We need a display and keyboard card for the control computer in our ion implanters. The operator works from a monitor at the cabinet and a flat panel on the machine's front, plus a keyboard. All three have to run from one slot of the computer's STD bus cage, because the other slots are spoken for. Plan on about 2,000 a year. It's a mid-priced industrial product: sensible parts, nothing exotic.

The cage is fixed. Cards are 114.3 wide and 165.1 mm long, 15.9 mm apart, with leads no more than 1.02 mm below the board. The guides take 3 mm of each long edge, and the rail fronts sit flush with the card's front edge. The bus socket takes a 91.7 mm tab, 1.39 to 1.75 thick, with 56 contacts at 3.175 mm; some sockets have a key one contact gap off centre. A tight socket holds with 60 N and lets go after about 6 mm. A technician must get the card out by hand, with no tools, no more than 50 N and no pulling on cables. Monitors have the usual 15-pin VGA plug with 4-40 thumbscrews, keyboards a ten-way IEC 60603-13 plug, and panels a 50-way, 2 mm ribbon socket. Plugs mustn't work loose. We need 1024 x 768 in 256 colours, on no more than 1.5 A from the 5 V line. Cabinet air is 0 to 65 °C, sometimes damp, and the card gets no fan of its own.

Field service must be able to change the display firmware and set the card up for another panel without soldering. We do final assembly and test ourselves. Outside we have board houses, assembly contractors, moulders, machine and sheet-metal shops, and the normal component distributors.

**Design reasoning**

**What one slot allows**

The cage fixes the outline, so the real limits are height and front edge. At 15.9 mm pitch with 1.57 mm boards, 14.33 mm is free between one board and the next. Leads from the card above may take 1.02 mm of that, which leaves 13.3 mm for anything standing on mine.

The mechanical load that matters is withdrawal: 60 N at the socket against 50 N allowed at the hand. A plain pull handle passes the full 60 N to the hand and fails, so the card needs leverage.

Splitting video and keyboard over two cards would ease the layout but takes a second slot. Everything goes on one board.

**Sharing 114.3 mm of front edge**

The monitor and keyboard plugs enter from the front, so their sockets lie flat on that edge. The VGA flange is 30.8 mm wide and 12.55 high, which makes it the tallest part at rest. The keyboard header is 20.7 wide. An extraction lever at the right corner takes 23.6 mm.

A 2 x 25 panel header at 2 mm pitch is 50 mm long. Putting it on the front edge too would need 30.8 + 20.7 + 23.6 + 50 = 125 mm, so it doesn't fit. It stands upright instead, centred 18.3 mm back, and runs behind the keyboard header. Its ribbon leaves over the top.

The VGA socket comes with fixed 4-40 posts 24.99 mm apart and two board locks in 3.2 mm holes, so cable load doesn't rest on the fifteen contact tails alone. The keyboard header has two hinged latches that hook behind the plug. Lifting them frees the plug and then pushes it out.

**Getting 60 N out with one finger**

The lever turns on a pin 6.35 mm in from the front and side edges. Its heel stands 4 mm beyond the card's side and presses on the rail, and the pin draws the card forward.

The tip is 20.7 mm from the pivot. The heel's contact starts 7.8 mm out and moves to 11.8 mm after 42 degrees, by which point the card has come 7.5 mm. The worst ratio is 20.7 / 11.8 = 1.75, so 60 N needs at most 60 / 1.75 = 34 N at the tip, before friction.

I considered a lever at each front corner. A second one leaves 67 mm between them for 51.5 mm of connectors, about 5 mm for each gap. That is poor room for fingers on thumbscrews and latches. One lever pulls 51 mm off centre, and the guides take the twist: 60 x 51 / 150 mm of edge is about 20 N at each end, besides the finger's own side pull. I accept that.

The lever is PA6 and straddles the board in a slot. Because the pivot is equally far from both edges, the slot's floor stops on the front edge when shut, and the heel's back, level with it, on the side edge at 90 degrees. No return spring is needed, since the rail folds the lever back as the card goes in.

**The board as a plug**

The board is six-layer FR4, 1.57 mm thick, the middle of the socket's range. Two inner planes carry 5 V and its return, and four layers carry signals.

The tab has a 0.4 mm bevel on both faces so that it can spread the socket springs. A 1 mm slot, 9.5 deep, sits 3.175 mm off the tab's middle. Turned upside down, the card meets a keyed socket's key with solid board. An unkeyed socket still accepts it the wrong way up. That hazard stays open until the buyer agrees to a keyed socket for this slot.

The front right corner is cut off by 3.8 mm. This brings the farthest point of the corner to 6.8 mm from the pivot, inside the lever's 7.35 mm relief. A square corner would reach 9 mm and jam.

Holes for soldered leads are about 0.2 mm over the lead's diagonal or diameter. Two further 3.2 mm holes lie near the right edge.

**One picture, two outputs**

1024 x 768 at one byte a pixel is 786,432 bytes, so the card carries 1 MB of video memory. One controller, an F65540 with 208 leads, drives the monitor and sends the same pixels digitally to the panel. A separate converter for the panel would add parts and current.

**Changes without a soldering iron**

Firmware soldered to the board would be flatter and cheaper, but service couldn't swap it. The BIOS is therefore a 32-lead EPROM in a socket, 9.6 mm high with its label and well under the VGA flange. The label covers its window.

Panel type, interrupt, address and similar choices are set with 21 push-on caps on six pin headers. They can be read at a glance with the power off.

**Making 2,000 a year**

The board is etched, laminated, drilled, plated and routed by a board house, which also gilds and bevels the fingers. Inside corners at the tab have a 1 mm radius for the router. All soldered parts sit on one side, so there is one reflow pass.

The lever is injection moulded. Milling a deep slot in every piece would be slow at this volume. Moulding asks for 0.5 degrees of draft and one slide for the slot.

Connectors, chips, headers, caps and the 3/32 inch slotted spring pin are catalogue parts.

**Order of assembly**

1. Program the logic parts, print paste, place the surface parts and reflow.
2. Insert the headers, sockets, fuse and choke, then wave solder with the fingers masked.
3. Clip all tails to 0.83 mm under the board and wash.
4. Slide the lever over its corner and press in the pin, with a forked shim under the upper cheek so that it doesn't bend.
5. Fit the EPROM, label and caps, then test in a cage with monitor, panel and keyboard.

**Check against the brief**

- **Outline, tab and thickness:** met, at 114.3 x 165.1, 91.7 and 1.57 mm. The usual ±10 % on thickness gives 1.41 to 1.73 mm, against 1.39 to 1.75. The 28 contacts on each face span 27 x 3.175 = 85.7 mm, which fits the tab.
- **Slot pitch, latches shut:** met. The leads above, board and VGA flange add up to 1.02 + 1.57 + 12.55 = 15.14 mm, against 15.9. The panel's ribbon socket has 11.8 mm above its header's strip; that fit is to be tested.
- **Slot pitch, latches lifted:** missed. At their full 25 degrees the latches stand about 16.6 mm above the board and touch a card in the next slot. About 20 degrees is free if that card has no leads at its front edge. The panel's ribbon also passes over these latches, with 2.3 mm between them and the leads above, so lifting them pushes on it. Before release, the keyboard header must become one whose latches swing sideways, parallel to the board; whether they open fully between the VGA plug and the lever has to be checked.
- **Leads under the board:** met, 0.83 mm against 1.02. The lever itself stands 2.39 mm below the board at its corner, so a card below must stay under 11.9 mm high there. The buyer has still to say whether it does; if not, the lever must become thinner.
- **Guide strip:** met by calculation. The larger soldered parts stay at least 3.25 mm from the long edges. A lever boss of 4.2 mm radius would come to 2.15 mm and foul the guide, so the boss has a 3 mm radius and stays 6.35 - 3 = 3.35 mm away. In front of it the cheeks slope back by 30 degrees, because the guide's corner moves in towards the pivot as the lever swings. It passes them by 0.3 mm, which is little, so the swing is to be tried in the cage.
- **Withdrawal:** to be tested. Calculation gives at most 34 N and 7.5 mm, against 50 N and 6 mm, before friction. The back of the lever's tip lies only 6.2 mm in front of the board's edge, which is little room for a finger behind it. Unless one proves to fit, the tip must come further forward.
- **Lever strength:** the sloped cheeks leave the heel a free arm of 5.4 mm, with 4.5 mm of nylon beside the slot at its root. A heel 3.45 mm thick would bear 36 MPa there under 60 N, so it is 5.65 mm thick: 60 x 5.4 / (4.5 x 5.65² / 6) = 14 MPa. A full 50 N on the tip of a jammed card gives about 30 MPa, which is still close to what damp nylon bears. It also puts about 183 N on the pin, or 183 / (4 x 1.8 x 2.25) = 11 MPa in the 1.8 mm walls beside it. These sums leave out the notches, the spring pin's own spread and the 65 °C air, which softens nylon. They must be redone with all three before release, and the lever made of glass-filled nylon if it falls short. To be tested.
- **Monitor, keyboard and panel connections:** met in type and pitch. Screws hold the monitor plug and latches the keyboard plug. Only friction holds the panel's, and nothing keys it against reversal, so its header must get a keyed shroud and a retainer that fit the slot pitch. Neither is in the model yet, and whether the plug then stays put is to be tested.
- **Picture:** 1 MB of memory is sufficient for 786,432 bytes, but its chips aren't in the model yet; the modes are to be tested.
- **Supply:** estimated at 1.3 A with keyboard and panel logic, against 1.5 A. To be tested. A 12 V backlight takes up to 0.75 A more, from the bus's 12 V line.
- **0 to 65 °C, damp, no fan:** to be tested in a full cage.
- **Service without soldering:** met, for firmware and settings.
- **Mid-range cost:** not costed.

Before release, the chip pinouts, the controller's start-up straps, the fuse ratings and the key slot's place need checking against data sheets and the bus standard. The programmed logic needs a trial in real devices. The model still has the keyboard header with lifting latches.

design.py (build123d, millimetres) builds the pieces and their assembly, and ends with product, the parts list, where each made piece names the folder of its shop programs. Its other words: bodies: what moves as one, the first standing still; joins: how the copies of a body hold; joints: a tree, each at 0 in the pose drawn; holds_by: the pair that keeps a setting, or hand, or load; stops: copies that meet at the end of a range; order: each copy with the way it comes from, and how far; show: about six seconds of the product at work; stands: false if it is held, hung or bolted down; mounted: what a wall, door or bench holds; part_of: the larger machine; yearly: how many are made in a year; spec: the ratings, loads, sizes and flows of such a product.

FILE: design.py
"""VGA, flat panel and keyboard card for the STD bus."""
from math import radians, tan

from build123d import *


# Board: STD bus outline (IEEE 961), origin at the front left corner
WIDTH, LENGTH, THICK = 114.3, 165.1, 1.57
TAB_W, TAB_L, BEVEL, CORNER = 91.7, 10.2, 0.4, 3.8
KEYSLOT_X, KEYSLOT_W, KEYSLOT_L = 3.175, 1, 9.5  # polarising slot between fingers 25/26 and 27/28, from the tab's middle
TAB_CORNER = 1
PIVOT_IN = 6.35
PIVOT_HOLE = 2.65  # runs on the largest free spring pin, 2.62
PIVOT = (WIDTH - PIVOT_IN, PIVOT_IN)
SIDE_HOLES, SIDE_HOLE_D = [(108.6, 25), (108.6, 64)], 3.2
TAIL = 2.4  # solder tails as clipped, from the board's top face; the STD bus allows 1.02 under the board

# Ejector, about its pivot
LEVER_T, DRAFT = 6.35, 0.5
SLOT, SLOT_W = 1.85, 36  # takes the thickest board, 1.75
BOSS_R, FACE_Y, HEEL_X, HEEL_R = 3, -12, 10.4, 2.6
NECK_ANGLE, NECK_R = 30, 1.5  # the cheeks slope back from the boss to clear the card guide as they swing
FINGER_L, FINGER_T, FINGER_ANGLE = 20.7, 3.2, 45
RELIEF_R = 7.35  # clears the board's corner inside the slot
PIN_D, PIN_WALL, PIN_GAP = 2.56, 0.56, 0.6  # 3/32 slotted spring pin, ASME B18.8.2, at its free size
PIN_SEAT, PIN_LEAD = 2.36, 0.25  # grips the smallest pin in damp nylon, and its lead-in
SWING = 90.1  # the heel's drafted back meets the side edge just past 90
UNDER = (LEVER_T - THICK) / 2
TOP = UNDER + THICK

# VGA socket: DE-15 female, flange on the board's front edge
VGA = (27.5, 0)
FLANGE_W, FLANGE_H, FLANGE_T, FLANGE_R = 30.8, 12.55, 0.8, 1.4
NOSE_W, NOSE_H, NOSE_L, SHELL_T = 16.33, 7.9, 6.17, 0.4
BACK_Y, BODY_Y, FOOT_H = 3.8, 15.2, 2.4
BODY_H = 10.5
AXIS_Z = FLANGE_H / 2
LOCK_XS, LOCK_Y, LOCK_HOLE = (-24.99 / 2, 24.99 / 2), 11.43, 3.2
VGA_PITCH, VGA_ROW, VGA_HOLE = 2.29, 1.98, 1.1
VGA_PINS = [(first - VGA_PITCH * k, row) for first, row in ((4.315, 1), (5.46, 0), (4.315, -1)) for k in range(5)]
VGA_FACE = [(x, VGA_ROW * row) for x, row in VGA_PINS]
SLEEVE_D, SLEEVE_L, PLUG_PIN_D = 1.1, 5, 0.76
BUSH_D, BUSH_Y, STRAP_T = 4.6, 4.6, 0.4

# The socket's fixed screwlocks: 4-40 UNC, riveted in by its maker
THREAD_D, THREAD_P = 2.845, 0.635
POST_D, POST_L, COLLAR_D, COLLAR_L, POST_EDGE = 4.3, 6, 4.9, 1, 0.15
TAPPED, CORE_D, DRILLED = 5, 2.25, 7  # full thread, and room for the tap's lead
SHANK_D, RIVET_D, RIVET_H = 3.6, 4.4, 0.6

# Headers: square posts on the 2.54 grid
GRID, POST_SQ, POST_HOLE = 2.54, 0.64, 1.1
STRIP_H, POST_H, POINT = 2.5, 8.5, 0.18
GRIP = 0.04
# Keyboard header: 2 x 5, IEC 60603-13
KEYBOARD = (76, 0.3)
SHROUD_W, SHROUD_L, SHROUD_H, STANDOFF = 20.7, 9.5, 9.2, 0.4
MOUTH_W, MOUTH_H, MOUTH_L, MOUTH_Z, KEY_W = 18.2, 6.8, 6.7, 4.8, 5.4
KEY_TAIL_Y, MOUTH_LEAD = 11.5, 0.3
KEY_PINS = [(GRID * (2 - k), row) for k in range(5) for row in (0.5, -0.5)]
LATCH_X, ARM_W, FOOT_W, FOOT_T, FOOT_Z = 8.9, 1.4, 2.7, 1.3, 1.7
LATCH_TOP, HOOK_Y, HOOK_Z, NOSE_Y, HUB_Y = 11, -4.2, 6.3, -7.1, 3
HINGE_Y, HINGE_Z, TRUNNION_D, LATCH_SWING = MOUTH_L + FOOT_T / 2, 8.2, 1, 25
FOOT_LAG = 0.9  # the foot meets the plug only when the hook has let go
# Panel header: 2 x 25 on the 2 mm grid
PANEL, PANEL_COLUMNS, PANEL_GRID, PANEL_SQ, PANEL_HOLE = (70, 18.3), 25, 2, 0.5, 0.9
PANEL_STRIP_H, PANEL_POST_H = 1.5, 5.7
# Jumper fields: centre, columns, angle, columns that carry a cap
JUMPERS = {
    "Panel": ((83.1, 46.5), 4, 0, (0, 2)),
    "Mode": ((103, 95), 5, 0, (0, 1, 2)),
    "Bank": ((62, 122.5), 3, 0, (1, 2)),
    "Interrupt": ((48.7, 137), 4, 0, (0, 2, 3)),
    "Expansion": ((36.5, 143), 3, 0, (1,)),
    "Address": ((13.8, 119), 12, 90, range(2, 12)),
}

# BIOS EPROM: ceramic DIP-32 in a socket
EPROM, DIP_ROWS, DIP_COLUMNS, DIP_HOLE = (44, 65), 15.24, 16, 0.8
SOCKET_H, EPROM_W, EPROM_L, EPROM_Z, SEAM_Z, EPROM_TOP = 5, 14.4, 42, 5.7, 7.6, 9.5
DIP_T, DIP_W, SHOULDER_W = 0.3, 0.5, 1.4
# Keyboard fuse and video supply choke: centre, lead span
FUSE, FUSE_SPAN, CHOKE, CHOKE_SPAN = (55.5, 3), 10.16, (65, 44.5), 7.62
AXIAL_D, LEAD_D, LEAD_HOLE = 2.4, 0.6, 0.8
# Surface parts: video controller, display buffer, bulk capacitors
CONTROLLER, BUFFER = (73.2, 100), (102.7, 36)
QFP208, SO20, CASE_7343 = (28, 28, 3.6), (7.5, 12.8, 2.4), (7.1, 4.3, 2.7)  # JEDEC and EIA bodies
QFP_LEADS, SO_LEADS = (4, 52, 0.5, 0.22), (2, 10, 1.27, 0.4)  # sides, count, pitch and width
FOIL, FLANK = 0.2, 6  # thickness of their leads, draft of their sides
TANTALUMS = [(54.9, 8.8), (95.4, 12.8), (7, 15.5), (105.5, 146.5)]

UP = (Align.CENTER, Align.CENTER, Align.MIN)
BEHIND = (Align.CENTER, Align.MIN, Align.MIN)


def on_board(at, angle=0):
    return Location((*at, TOP), (0, 0, angle))


def two_rows(columns, grid=GRID):
    """A header's posts in the order of their numbers."""
    return [(grid * (k - (columns - 1) / 2), grid * row) for k in range(columns) for row in (-0.5, 0.5)]


VGA_TAILS = [(x, LOCK_Y + GRID * row) for x, row in VGA_PINS]
KEY_TAILS = [(x, KEY_TAIL_Y + GRID * row) for x, row in KEY_PINS]
DIP_TAILS = [(side * DIP_ROWS / 2, side * GRID * (k - (DIP_COLUMNS - 1) / 2)) for side in (-1, 1) for k in range(DIP_COLUMNS)]


def make_board():
    drillings = [
        (PIVOT, 0, [(0, 0)], PIVOT_HOLE),
        ((0, 0), 0, SIDE_HOLES, SIDE_HOLE_D),
        (VGA, 0, VGA_TAILS, VGA_HOLE),
        (VGA, 0, [(x, LOCK_Y) for x in LOCK_XS], LOCK_HOLE),
        (KEYBOARD, 0, KEY_TAILS, POST_HOLE),
        (PANEL, 0, two_rows(PANEL_COLUMNS, PANEL_GRID), PANEL_HOLE),
        (EPROM, 0, DIP_TAILS, DIP_HOLE),
        (FUSE, 0, [(-FUSE_SPAN / 2, 0), (FUSE_SPAN / 2, 0)], LEAD_HOLE),
        (CHOKE, 0, [(-CHOKE_SPAN / 2, 0), (CHOKE_SPAN / 2, 0)], LEAD_HOLE),
        *[(at, angle, two_rows(columns), POST_HOLE) for at, columns, angle, _ in JUMPERS.values()],
    ]
    with BuildPart() as board:
        with BuildSketch() as outline:
            Rectangle(WIDTH, LENGTH - TAB_L, align=Align.MIN)
            chamfer(outline.vertices().sort_by_distance((0, 0, 0))[1:], CORNER)
            with Locations((WIDTH / 2, LENGTH - TAB_L / 2)):
                Rectangle(TAB_W, TAB_L)
            fillet(outline.vertices().group_by(Axis.Y)[-2].sort_by(Axis.X)[1:3], 1)
            chamfer(outline.vertices().group_by(Axis.Y)[-1], TAB_CORNER)
            with Locations((WIDTH / 2 + KEYSLOT_X, LENGTH)):
                SlotOverall(2 * KEYSLOT_L, KEYSLOT_W, rotation=90, mode=Mode.SUBTRACT)
            for at, angle, points, d in drillings:
                with Locations(Location(at, angle)), Locations(*points):
                    Circle(d / 2, mode=Mode.SUBTRACT)
        extrude(amount=THICK)
        chamfer(board.edges().filter_by(Axis.X).group_by(Axis.Y)[-1], BEVEL)
    return board.part


def ejector_blank():
    """The lever before its slot and pin hole: boss, heel, front face and raised finger tip."""
    with BuildPart() as blank:
        with BuildSketch() as outline:
            with BuildLine():
                boss = CenterArc((0, 0), BOSS_R, -NECK_ANGLE, NECK_ANGLE + 90 + FINGER_ANGLE)
                root = (boss @ 0) - (boss % 0) * ((PIVOT_IN + (boss @ 0).Y) / (boss % 0).Y)
                back = PolarLine(boss @ 1, FINGER_L, 180 + FINGER_ANGLE)
                tip = JernArc(back @ 1, back % 1, FINGER_T / 2, 180)
                rise = PolarLine(tip @ 1, FACE_Y - (tip @ 1).Y, FINGER_ANGLE, length_mode=LengthMode.VERTICAL)
                Polyline(rise @ 1, (HEEL_X, FACE_Y), (HEEL_X, -PIVOT_IN), root, boss @ 0)
            make_face()
            for corner, r in (((HEEL_X, -PIVOT_IN), HEEL_R), (rise @ 1, 3), (root, NECK_R)):
                fillet(outline.vertices().sort_by_distance(corner)[0], r)
        extrude(amount=LEVER_T)
        draft(blank.faces().filter_by(Plane.XY, reverse=True), Plane.XY, DRAFT)
    return blank.part


def ejector_slot():
    """The room for the board. Its floor stops on the front edge when shut; the heel's back stops on the side edge when open."""
    reach = 24
    flare = SLOT / 2 + reach * tan(radians(DRAFT))
    with BuildPart() as slot:
        with BuildSketch():
            with Locations((0, -PIVOT_IN)):
                Rectangle(SLOT_W, reach, align=(Align.CENTER, Align.MIN))
            Circle(RELIEF_R)
        extrude(amount=LEVER_T)
        with BuildSketch(Plane.YZ), Locations((-RELIEF_R, LEVER_T / 2)):
            Polygon((0, -SLOT / 2), (reach, -flare), (reach, flare), (0, SLOT / 2), align=None)
        extrude(amount=reach, both=True, mode=Mode.INTERSECT)
    return slot.part


def pin_hole():
    r = PIN_SEAT / 2
    with BuildPart() as hole:
        with BuildSketch(Plane.XZ):
            Polygon((0, 0), (r + PIN_LEAD, 0), (r, PIN_LEAD), (r, LEVER_T - PIN_LEAD), (r + PIN_LEAD, LEVER_T), (0, LEVER_T), align=None)
        revolve()
    return hole.part


def make_ejector():
    with BuildPart() as lever:
        add(ejector_blank())
        add(ejector_slot(), mode=Mode.SUBTRACT)
        add(pin_hole(), mode=Mode.SUBTRACT)
    return lever.part


def make_pivot_pin():
    with BuildPart() as pin:
        Cylinder(PIN_D / 2, LEVER_T, align=UP)
        chamfer(pin.edges().filter_by(GeomType.CIRCLE), 0.2)
        Hole(PIN_D / 2 - PIN_WALL)
        Box(PIN_GAP, PIN_D, LEVER_T, align=BEHIND, mode=Mode.SUBTRACT)
    return pin.part


def make_screwlock_post():
    """Along z; the collar bears on z = 0 and the riveted shank points to -z."""
    with BuildPart() as post:
        Cylinder(POST_D / 2, POST_L, align=UP)
        Cylinder(COLLAR_D / 2, COLLAR_L, align=UP)
        with Locations((0, 0, -BUSH_Y - RIVET_H)):
            Cylinder(SHANK_D / 2, BUSH_Y + RIVET_H, align=UP)
            Cylinder(RIVET_D / 2, RIVET_H, align=UP)
        with Locations((0, 0, POST_L)):
            CounterBoreHole(CORE_D / 2, THREAD_D / 2, TAPPED, DRILLED)
        rims = post.edges().filter_by(GeomType.CIRCLE).group_by(Axis.Z)
        chamfer(rims[0] + rims[-1], POST_EDGE)
    return post.part


def vga_plane(y):
    """Across the socket's axis at depth y, facing forward."""
    return Plane((0, y, AXIS_Z), x_dir=(1, 0, 0), z_dir=(0, -1, 0))


def d_shape(inset=0):
    """The nose's outline, with 10 degree flanks."""
    r = 2.5
    with BuildSketch() as shape:
        Trapezoid(NOSE_W - 2 * r, NOSE_H - 2 * r, 80, rotation=180)
        offset(amount=r - inset)
    return shape.sketch


def make_vga_shell():
    with BuildPart() as shell:
        with BuildSketch(vga_plane(FLANGE_T)):
            RectangleRounded(FLANGE_W, FLANGE_H, FLANGE_R)
            with Locations(*[(x, 0) for x in LOCK_XS]):
                Circle(SHANK_D / 2, mode=Mode.SUBTRACT)
        extrude(amount=FLANGE_T)
        with BuildSketch(vga_plane(0)):
            add(d_shape())
        extrude(amount=NOSE_L)
        root = shell.edges().group_by(Axis.Y)[2].filter_by(lambda e: abs(e.center().X) < 9 and abs(e.center().Z - AXIS_Z) < 5)
        fillet(root, 1)
        with BuildSketch(vga_plane(FLANGE_T)):
            add(d_shape(SHELL_T))
        extrude(amount=FLANGE_T + NOSE_L, mode=Mode.SUBTRACT)
    return shell.part


def make_vga_locks():
    # Two bushes for the screwlocks, each strapped to a forked board lock
    with BuildPart() as locks:
        with Locations(*[(x, LOCK_Y, -TAIL) for x in LOCK_XS]):
            Box(LOCK_HOLE - 0.05, STRAP_T, TAIL + FOOT_H + STRAP_T, align=UP)
            Box(1.2, STRAP_T, TAIL, align=UP, mode=Mode.SUBTRACT)
        with Locations(*[(x, BACK_Y, FOOT_H) for x in LOCK_XS]):
            Box(BUSH_D, LOCK_Y - BACK_Y, STRAP_T, align=BEHIND)
            Box(BUSH_D, STRAP_T, 2, align=BEHIND)
        with BuildSketch(vga_plane(BUSH_Y)), Locations(*[(x, 0) for x in LOCK_XS]):
            Circle(BUSH_D / 2)
            Circle(SHANK_D / 2, mode=Mode.SUBTRACT)
        extrude(amount=BUSH_Y - FLANGE_T)
    return locks.part


def bent_contacts(pins, mouth_y, tail_y, axis_z, row_pitch):
    """Square contacts that run back from the mouth and turn down into the board."""
    with BuildPart() as contacts:
        for x, row in pins:
            y, z = tail_y + GRID * row, axis_z + row_pitch * row
            with BuildLine() as path:
                FilletPolyline((x, mouth_y, z), (x, y, z), (x, y, -TAIL), radius=0.6)
            with BuildSketch(Plane.XZ.offset(-mouth_y)), Locations((x, z)):
                Rectangle(POST_SQ, POST_SQ)
            sweep(path=path.line)
    return contacts.part


def make_vga_contacts():
    with BuildPart() as contacts:
        with BuildSketch(vga_plane(0)), Locations(*VGA_FACE):
            Circle(SLEEVE_D / 2)
        extrude(amount=SLEEVE_L)
        with Locations(vga_plane(-SLEEVE_L)), Locations(*VGA_FACE):
            Hole(PLUG_PIN_D / 2, SLEEVE_L - 0.5)
        add(bent_contacts(VGA_PINS, 0, LOCK_Y, AXIS_Z, VGA_ROW))
    return contacts.part


def make_vga_insulator():
    with BuildPart() as body:
        with BuildSketch(vga_plane(BACK_Y)):
            RectangleRounded(FLANGE_W, FLANGE_H, FLANGE_R)
            with Locations(*[(x, 0) for x in LOCK_XS]):
                Circle(BUSH_D / 2, mode=Mode.SUBTRACT)
        extrude(amount=BACK_Y - FLANGE_T)
        with Locations((0, (BACK_Y + BODY_Y) / 2)):
            Box(FLANGE_W, BODY_Y - BACK_Y, FOOT_H, align=UP)
            Box(NOSE_W, BODY_Y - BACK_Y, BODY_H, align=UP)
        with BuildSketch(vga_plane(FLANGE_T)):
            add(d_shape(SHELL_T))
        extrude(amount=FLANGE_T + NOSE_L)
        chamfer(body.edges().group_by(Axis.Y)[0], 0.3)
        with Locations(vga_plane(-NOSE_L)), Locations(*VGA_FACE):
            CounterSinkHole(SLEEVE_D / 2, 0.95, NOSE_L, 90)
        with Locations(*[(x, LOCK_Y) for x in LOCK_XS]):
            Hole(LOCK_HOLE / 2)
        add([make_vga_locks(), make_vga_contacts()], mode=Mode.SUBTRACT)
    return body.part


def make_keyboard_pins():
    with BuildPart() as pins:
        add(bent_contacts(KEY_PINS, 0.5, KEY_TAIL_Y, MOUTH_Z, GRID))
        chamfer(pins.edges().group_by(Axis.Y)[0], POINT)
    return pins.part


def make_shroud():
    with BuildPart() as shroud:
        with Locations((0, SHROUD_L / 2)):
            Box(SHROUD_W, SHROUD_L, SHROUD_H, align=UP)
            Box(MOUTH_W, SHROUD_L, STANDOFF, align=UP, mode=Mode.SUBTRACT)
        with BuildSketch(Plane.XZ), Locations((0, MOUTH_Z)):  # mouth and keyway
            Rectangle(MOUTH_W, MOUTH_H)
            Rectangle(KEY_W, SHROUD_H, align=(Align.CENTER, Align.MIN))
        extrude(amount=-MOUTH_L, mode=Mode.SUBTRACT)
        with BuildSketch(Plane.XZ), Locations((0, MOUTH_Z)):  # lead-in
            Rectangle(MOUTH_W + 2 * MOUTH_LEAD, MOUTH_H + 2 * MOUTH_LEAD)
        extrude(amount=-MOUTH_LEAD, taper=45, mode=Mode.SUBTRACT)
        with Locations(*[(x, MOUTH_L, MOUTH_Z + GRID * row) for x, row in KEY_PINS]):
            Box(1.1, 1, 1.1, mode=Mode.SUBTRACT)
        add(make_keyboard_pins(), mode=Mode.SUBTRACT)
        for x in (FOOT_W / 2 - LATCH_X, LATCH_X - FOOT_W / 2):  # pockets and bearings of the latches
            with Locations((x, HINGE_Y, MOUTH_Z - MOUTH_H / 2)):
                Box(FOOT_W + 0.2, FOOT_T + 1.1, SHROUD_H, align=UP, mode=Mode.SUBTRACT)
            with Locations((x, HINGE_Y, HINGE_Z)):
                Cylinder(TRUNNION_D / 2 + 0.03, FOOT_W + 1.8, rotation=(0, 90, 0), mode=Mode.SUBTRACT)
    return shroud.part


def make_right_latch():
    """The hook keeps the plug in; when the nose is lifted, the foot pushes it out."""
    back = MOUTH_L + FOOT_T
    ramp = Edge.make_line((HOOK_Y - 0.6, HOOK_Z), (NOSE_Y, SHROUD_H + 0.4))
    with BuildPart() as latch:
        with BuildSketch(Plane.YZ.offset(LATCH_X - ARM_W)) as arm:
            Polygon((HUB_Y, SHROUD_H), (HUB_Y, LATCH_TOP), (NOSE_Y, LATCH_TOP), ramp @ 1, ramp @ 0,
                    (HOOK_Y, HOOK_Z), (HOOK_Y, SHROUD_H), align=None)
            fillet(arm.vertices().sort_by_distance((NOSE_Y, LATCH_TOP, 0))[0], 0.8)
            with Locations(*[ramp @ ((k + 0.5) / 6) for k in range(6)]):  # grip ribs
                Circle(0.22)
        extrude(amount=ARM_W)
        with BuildSketch(Plane.YZ.offset(LATCH_X - FOOT_W)) as foot:
            Polygon((HUB_Y, SHROUD_H), (MOUTH_L, SHROUD_H), (MOUTH_L, HINGE_Z), (MOUTH_L + FOOT_LAG, FOOT_Z),
                    (back + FOOT_LAG / 2, FOOT_Z), (back, HINGE_Z), (back, LATCH_TOP), (HUB_Y, LATCH_TOP), align=None)
            fillet(foot.vertices().sort_by_distance((back, LATCH_TOP, 0))[0], 1.2)
        extrude(amount=FOOT_W)
        with Locations((LATCH_X - FOOT_W / 2, HINGE_Y, HINGE_Z)):
            Cylinder(TRUNNION_D / 2, FOOT_W + 1.6, rotation=(0, 90, 0))
    return latch.part


def make_left_latch():
    return mirror(make_right_latch(), Plane.YZ)


def make_strip(columns, grid=GRID, post=POST_SQ, height=STRIP_H):
    with BuildPart() as strip:
        with BuildSketch():
            Rectangle(columns * grid, 2 * grid)
            with GridLocations(grid, 2 * grid, columns + 1, 2):  # break-off notches
                Rectangle(0.4, 0.4, rotation=45, mode=Mode.SUBTRACT)
            with Locations(*two_rows(columns, grid)):
                Rectangle(post - GRIP, post - GRIP, mode=Mode.SUBTRACT)
        extrude(amount=height)
    return strip.part


def make_pins(columns, grid=GRID, post=POST_SQ, height=POST_H):
    with BuildPart() as pins:
        with Locations((0, 0, -TAIL)), Locations(*two_rows(columns, grid)):
            Box(post, post, TAIL + height, align=UP)
        chamfer(pins.edges().group_by(Axis.Z)[-1], POINT)
    return pins.part


def make_jumper_cap():
    with BuildPart() as cap:
        Box(GRID - 0.1, 2 * GRID - 0.1, POST_H - STRIP_H, align=UP)
        with GridLocations(0, GRID, 1, 2):
            Box(POST_SQ - GRIP, POST_SQ - GRIP, POST_H, align=UP, mode=Mode.SUBTRACT)
        with Locations((0, 0, 1.4), (0, 0, 4.6)), GridLocations(GRID, 0, 2, 1):  # finger grooves
            Cylinder(0.55, 2 * GRID, rotation=(90, 0, 0), mode=Mode.SUBTRACT)
    return cap.part


def make_dip_tails():
    with BuildPart() as tails:
        with Locations((0, 0, -TAIL)), Locations(*DIP_TAILS):
            Box(DIP_T, DIP_W, TAIL + 2, align=UP)
    return tails.part


def make_dip_socket():
    with BuildPart() as socket:
        with BuildSketch():
            Rectangle(DIP_ROWS + GRID, DIP_COLUMNS * GRID)
            with GridLocations(0, 19, 1, 2):  # windows
                Rectangle(10, 16, mode=Mode.SUBTRACT)
            with Locations(*DIP_TAILS):
                Rectangle(DIP_T - GRIP, DIP_W - GRIP, mode=Mode.SUBTRACT)
        extrude(amount=SOCKET_H)
        with Locations((0, 0, SOCKET_H)):  # room for a puller
            Box(10, EPROM_L, 2, mode=Mode.SUBTRACT)
    return socket.part


def make_eprom_leads():
    with BuildPart() as leads:
        with Locations((0, 0, 2)), Locations(*DIP_TAILS):
            Box(DIP_T, DIP_W, SOCKET_H, align=UP)
        with Locations((0, 0, SOCKET_H)), Locations(*DIP_TAILS):
            Box(DIP_T, SHOULDER_W, SEAM_Z - SOCKET_H, align=UP)
        with Locations((0, 0, SEAM_Z)), GridLocations(DIP_ROWS - 0.7, GRID, 2, DIP_COLUMNS):
            Box(1, SHOULDER_W, DIP_T)
    return leads.part


def make_eprom():
    with BuildPart() as body:
        with Locations((0, 0, EPROM_Z)):
            Box(EPROM_W, EPROM_L, EPROM_TOP - EPROM_Z, align=UP)
        chamfer(body.edges().group_by(Axis.Z)[-1], 0.25)
        with BuildSketch(Plane.XY.offset(SEAM_Z)):  # glass seam between base and lid
            Rectangle(EPROM_W, EPROM_L)
            Rectangle(DIP_ROWS - 1.7, EPROM_L - 0.6, mode=Mode.SUBTRACT)
        extrude(amount=DIP_T / 2, both=True, mode=Mode.SUBTRACT)
        with Locations((0, EPROM_L / 2)):  # index notch
            Hole(1.2)
    return body.part


def make_label():
    with BuildPart() as label:
        with BuildSketch(Plane.XY.offset(EPROM_TOP)):
            RectangleRounded(9.5, 28, 1)
        extrude(amount=0.1)
    return label.part


def make_package(width, length, height):
    """A moulded body, drafted both ways from its lead frame."""
    with BuildPart() as body:
        with BuildSketch(Plane.XY.offset(FOIL + height / 2)):
            Rectangle(width, length)
        extrude(amount=height / 2, both=True, taper=FLANK)
    return body.part


def make_gull_wings(body, sides, count, pitch, width):
    root, z = body[0] / 2, FOIL + body[2] / 2
    with BuildPart() as lead:
        with BuildSketch(Plane.XZ), Locations((root, 0)):
            Polygon((-1, z), (-1, z - FOIL), (0.4, z - FOIL), (0.6, 0), (1.4, 0),
                    (1.4, FOIL), (0.6 + FOIL, FOIL), (0.4 + FOIL, z), align=None)
        extrude(amount=width / 2, both=True)
    with BuildPart() as leads:
        with PolarLocations(0, sides), GridLocations(0, pitch, 1, count):
            add(lead.part)
    return leads.part


def make_chip(body, *leads):
    with BuildPart() as chip:
        add(make_package(*body))
        add(make_gull_wings(body, *leads), mode=Mode.SUBTRACT)
    return chip.part


def make_tantalum(length, width, height):
    """Bevelled at its plus end, with the mould's seam along its sides."""
    with BuildPart() as body:
        add(make_package(length, width, height))
        chamfer(body.edges().group_by(Axis.Z)[-1].sort_by(Axis.X)[0], 0.6)
        with Locations((0, 0, FOIL + height / 2)):
            Box(length - FOIL, width + FOIL, FOIL / 2)
    return body.part


def make_terminals(length, width, height):
    """A tantalum capacitor's two tabs, folded under its ends."""
    with BuildPart() as tabs:
        Box(length + 2 * FOIL, width / 2, FOIL + height / 2, align=UP)
        Box(length - 2, width, height, mode=Mode.SUBTRACT)
        with Locations((0, 0, FOIL)):
            Box(length, width, height, align=UP, mode=Mode.SUBTRACT)
    return tabs.part


def make_axial_leads(span):
    with BuildPart() as wire:
        with BuildLine():
            FilletPolyline((-span / 2, 0, -TAIL), (-span / 2, 0, AXIAL_D / 2), (span / 2, 0, AXIAL_D / 2), (span / 2, 0, -TAIL), radius=0.9)
        with BuildSketch(Plane((-span / 2, 0, -TAIL))):
            Circle(LEAD_D / 2)
        sweep()
    return wire.part


def make_axial_body(length, nose):
    """A dipped body, swollen over its two end caps, whose coat runs out onto the leads."""
    r, end, cap = AXIAL_D / 2, length / 2, length / 2 - nose
    with BuildPart() as body:
        with BuildSketch(Plane.XY.offset(r)) as half:
            Polygon((0, LEAD_D / 2), (end, LEAD_D / 2), (cap, r), (cap - 1, r), (cap - 1.6, r - 0.1), (0, r - 0.1), align=None)
            fillet(half.vertices().sort_by_distance((cap, r, 0))[0], 0.8)
            mirror(about=Plane.YZ)
        revolve(axis=Axis((0, 0, r), (1, 0, 0)))
    return body.part


def fields(columns):
    """The places of the jumper headers with so many columns."""
    return [on_board(at, angle) for at, n, angle, _ in JUMPERS.values() if n == columns]


CAPS = [(name, on_board(at, angle) * Pos(two_rows(columns)[2 * k][0], 0, STRIP_H))
        for name, (at, columns, angle, capped) in JUMPERS.items() for k in capped]

if __name__ == "__main__":
    post, cap = make_screwlock_post(), make_jumper_cap()
    assembly = Compound(children=[
        Location((0, 0, UNDER)) * make_board(),  # Board-1
        Location((*PIVOT, 0)) * make_ejector(),  # Ejector-1
        Location((*PIVOT, 0)) * make_pivot_pin(),  # Pivot pin-1
        on_board(VGA) * make_vga_shell(),  # VGA shell-1
        on_board(VGA) * make_vga_insulator(),  # VGA insulator-1
        on_board(VGA) * make_vga_contacts(),  # VGA contacts-1
        on_board(VGA) * make_vga_locks(),  # VGA locks-1
        *[on_board(VGA) * Location((x, 0, AXIS_Z), (90, 0, 0)) * post for x in LOCK_XS],  # Screwlock post
        on_board(KEYBOARD) * make_shroud(),  # Keyboard shroud-1
        on_board(KEYBOARD) * make_keyboard_pins(),  # Keyboard pins-1
        on_board(KEYBOARD) * make_left_latch(),  # Left latch-1
        on_board(KEYBOARD) * make_right_latch(),  # Right latch-1
        on_board(PANEL) * make_strip(PANEL_COLUMNS, PANEL_GRID, PANEL_SQ, PANEL_STRIP_H),  # Panel strip-1
        on_board(PANEL) * make_pins(PANEL_COLUMNS, PANEL_GRID, PANEL_SQ, PANEL_POST_H),  # Panel pins-1
        *[place * make_strip(3) for place in fields(3)],  # Strip 2x3
        *[place * make_pins(3) for place in fields(3)],  # Pins 2x3
        *[place * make_strip(4) for place in fields(4)],  # Strip 2x4
        *[place * make_pins(4) for place in fields(4)],  # Pins 2x4
        *[place * make_strip(5) for place in fields(5)],  # Strip 2x5
        *[place * make_pins(5) for place in fields(5)],  # Pins 2x5
        *[place * make_strip(12) for place in fields(12)],  # Strip 2x12
        *[place * make_pins(12) for place in fields(12)],  # Pins 2x12
        *[place * cap for _, place in CAPS],  # Jumper cap
        on_board(EPROM) * make_dip_socket(),  # EPROM socket-1
        on_board(EPROM) * make_dip_tails(),  # Socket tails-1
        on_board(EPROM) * make_eprom(),  # EPROM-1
        on_board(EPROM) * make_eprom_leads(),  # EPROM leads-1
        on_board(EPROM) * make_label(),  # Label-1
        on_board(CONTROLLER) * make_chip(QFP208, *QFP_LEADS),  # Video controller-1
        on_board(CONTROLLER) * make_gull_wings(QFP208, *QFP_LEADS),  # Controller leads-1
        on_board(BUFFER) * make_chip(SO20, *SO_LEADS),  # Display buffer-1
        on_board(BUFFER) * make_gull_wings(SO20, *SO_LEADS),  # Buffer leads-1
        *[on_board(at) * make_tantalum(*CASE_7343) for at in TANTALUMS],  # Tantalum capacitor
        *[on_board(at) * make_terminals(*CASE_7343) for at in TANTALUMS],  # Capacitor tabs
        on_board(FUSE) * make_axial_body(8.2, 1.3),  # Fuse-1
        on_board(FUSE) * make_axial_leads(FUSE_SPAN),  # Fuse leads-1
        on_board(CHOKE) * make_axial_body(5.4, 0.3),  # Choke-1
        on_board(CHOKE) * make_axial_leads(CHOKE_SPAN),  # Choke leads-1
    ])

# Bought units with their parts and finishes; the first part of each is soldered to the board.
VGA_SOCKET = "DE-15 socket, right angle, with fixed 4-40 screwlocks"
BIOS = "EPROM 27C010, ceramic DIP-32, programmed with the controller maker's 32 KB VGA BIOS"
SOLDERED = {
    "VGA and flat panel controller, Chips and Technologies F65540, PQFP-208": {"Controller leads": "tin", "Video controller": "#3a3a3c plastic"},
    "octal buffer 74HCT541, SO-20": {"Buffer leads": "tin", "Display buffer": "black plastic"},
    "tantalum capacitor 22 uF 16 V, EIA 7343": {"Capacitor tabs": "tin", "Tantalum capacitor": "#d39a2c plastic"},
    "axial fuse 1 A 125 V": {"Fuse leads": "tin", "Fuse": "#6d8c1e plastic"},
    "axial choke 10 uH": {"Choke leads": "tin", "Choke": "#3b7cb4 plastic"},
    "DIP-32 socket": {"Socket tails": "tin", "EPROM socket": "black plastic"},
    "pin header 2 x 25, 2 mm": {"Panel pins": "gold", "Panel strip": "black plastic"},
    **{f"pin header 2 x {n}, 2.54 mm": {f"Pins 2x{n}": "gold", f"Strip 2x{n}": "black plastic"} for n in (3, 4, 5, 12)},
    VGA_SOCKET: {"VGA contacts": "gold", "VGA locks": "tin", "VGA insulator": "black plastic", "VGA shell": "nickel"},
    "latching header 2 x 5, right angle": {"Keyboard pins": "gold", "Keyboard shroud": "#5b94dc plastic",
                                           "Left latch": "#45464a plastic", "Right latch": "#45464a plastic"},
}
COPIES = {"Capacitor tabs": len(TANTALUMS), "Pins 2x3": len(fields(3)), "Pins 2x4": len(fields(4))}
UNITS = [[f"{name}-{k + 1}" for name in parts] for parts in SOLDERED.values() for k in range(COPIES.get(next(iter(parts)), 1))]
SCREWLOCKS = ["Screwlock post-1", "Screwlock post-2"]
FIELD_PINS = {"Panel": "Pins 2x4-1", "Mode": "Pins 2x5-1", "Bank": "Pins 2x3-1",
              "Interrupt": "Pins 2x4-2", "Expansion": "Pins 2x3-2", "Address": "Pins 2x12-1"}
ABOVE, FRONT = {"from": [0, 0, 1], "travel": 20}, {"from": [0, -1, 0], "travel": 20}

product = {
    "name": "VGA and flat panel interface card",
    "yearly": 2000,
    "pieces": {
        "Board": {"folder": "board", "material": "FR4", "finish": "#2f6b2c plastic"},  # solder mask, with gilded fingers
        "Ejector": {"folder": "ejector", "material": "PA6", "finish": "#dfe0c0 plastic"},
        "Screwlock post": {"bought": VGA_SOCKET, "material": "brass C360", "finish": "nickel", "threads": [
            {"male": False, "d": THREAD_D, "pitch": THREAD_P, "from": [0, 0, POST_L], "to": [0, 0, POST_L - TAPPED]}]},
        "Pivot pin": {"bought": "slotted spring pin 3/32 x 1/4 inch", "material": "stainless steel 420", "finish": "stainless steel"},
        **{name: {"bought": unit, "finish": finish} for unit, parts in SOLDERED.items() for name, finish in parts.items()},
        "VGA locks": {"bought": VGA_SOCKET, "material": "brass C260", "finish": "tin"},
        "EPROM": {"bought": BIOS, "finish": "#55534f plastic", "grams": 8},  # bare ceramic
        "EPROM leads": {"bought": BIOS, "finish": "tin"},
        "Label": {"bought": "self-adhesive label 9.5 x 28", "material": "card", "finish": "white paint"},
        "Jumper cap": {"bought": "jumper cap 2.54 mm", "finish": "black plastic"},
    },
    "bodies": {"card": [], "ejector": ["Ejector-1", "Pivot pin-1"], "left latch": ["Left latch-1"], "right latch": ["Right latch-1"]},
    "joins": [
        *[[unit[0], "Board-1", "solder"] for unit in UNITS],
        ["VGA locks-1", "Board-1", "solder"],
        ["Pivot pin-1", "Ejector-1", "press"],  # the pin turns freely in the board and carries no torque
        ["Label-1", "EPROM-1", "glue"],
        # Spring contacts hold the EPROM and the caps, which can be pulled off again
        ["EPROM leads-1", "EPROM socket-1", "press"],
        *[[f"Jumper cap-{k}", FIELD_PINS[name], "press"] for k, (name, _) in enumerate(CAPS, 1)],
    ],
    "joints": [
        # The heel bears on the cage rail: 42 degrees draw the fingers 7.5 out of their socket.
        {"name": "eject", "type": "hinge", "on": "card", "moves": "ejector", "at": [*PIVOT, LEVER_T / 2], "axis": [0, 0, 1],
         "range": [0, SWING], "holds_by": "hand"},
        # A finger lifts the latches
        *[{"name": name, "type": "hinge", "on": "card", "moves": name, "axis": [-1, 0, 0], "range": [0, LATCH_SWING], "holds_by": "hand",
           "at": [KEYBOARD[0] + side * (LATCH_X - FOOT_W / 2), KEYBOARD[1] + HINGE_Y, TOP + HINGE_Z]}
          for name, side in (("left latch", -1), ("right latch", 1))],
    ],
    "stops": [
        *[{"joint": "eject", "at": at, "between": ["Ejector-1", "Board-1"]} for at in (0, SWING)],
        *[{"joint": name.lower(), "at": at, "between": [f"{name}-1", "Keyboard shroud-1"]}
          for name in ("Left latch", "Right latch") for at in (0, LATCH_SWING)],
    ],
    "order": [
        {"put": ["Board-1"]},  # comes with its other surface parts, which reflow together with the chips and capacitors below
        *[{"put": unit + (SCREWLOCKS if "VGA shell-1" in unit else []), **ABOVE} for unit in UNITS],
        {"put": ["Ejector-1"], **FRONT},
        {"put": ["Pivot pin-1"], **ABOVE},  # pressed in with a forked shim between the upper cheek and the board
        {"put": ["EPROM-1", "EPROM leads-1"], **ABOVE},
        {"put": ["Label-1"], **ABOVE},
        *[{"put": [f"Jumper cap-{k + 1}"], **ABOVE} for k in range(len(CAPS))],
    ],
    "show": [
        {"move": {"left latch": LATCH_SWING, "right latch": LATCH_SWING}, "seconds": 1.2},
        {"move": {"eject": 70}, "seconds": 1.8},
        {"move": {"eject": 0}, "seconds": 1.8},
        {"move": {"left latch": 0, "right latch": 0}, "seconds": 1.2},
    ],
    "stands": False,
    "mounted": ["Board-1"],  # by its long edges in the cage guides and its fingers in the bus socket
    "part_of": "STD bus control computer of an ion implanter",
    "spec": {
        # 1.3 A at 5 V with keyboard and panel logic; a panel's backlight takes up to 0.75 A more from the bus's +12 V
        "volts": 5, "watts": 6.5, "backlight_volts": 12, "backlight_watts": 9, "range_c": [0, 65], "grams": 100,
        "mates": [["Board-1", "STD bus 56 fingers"], ["VGA shell-1", "DE-15 female"], ["Keyboard shroud-1", "IEC 60603-13 2x5"],
                  ["Panel pins-1", "2 mm header 2x25"], ["Screwlock post-1", "4-40 UNC"], ["Screwlock post-2", "4-40 UNC"]],
        "loads": [{"joint": "eject", "newtons": 50}],
    },
}
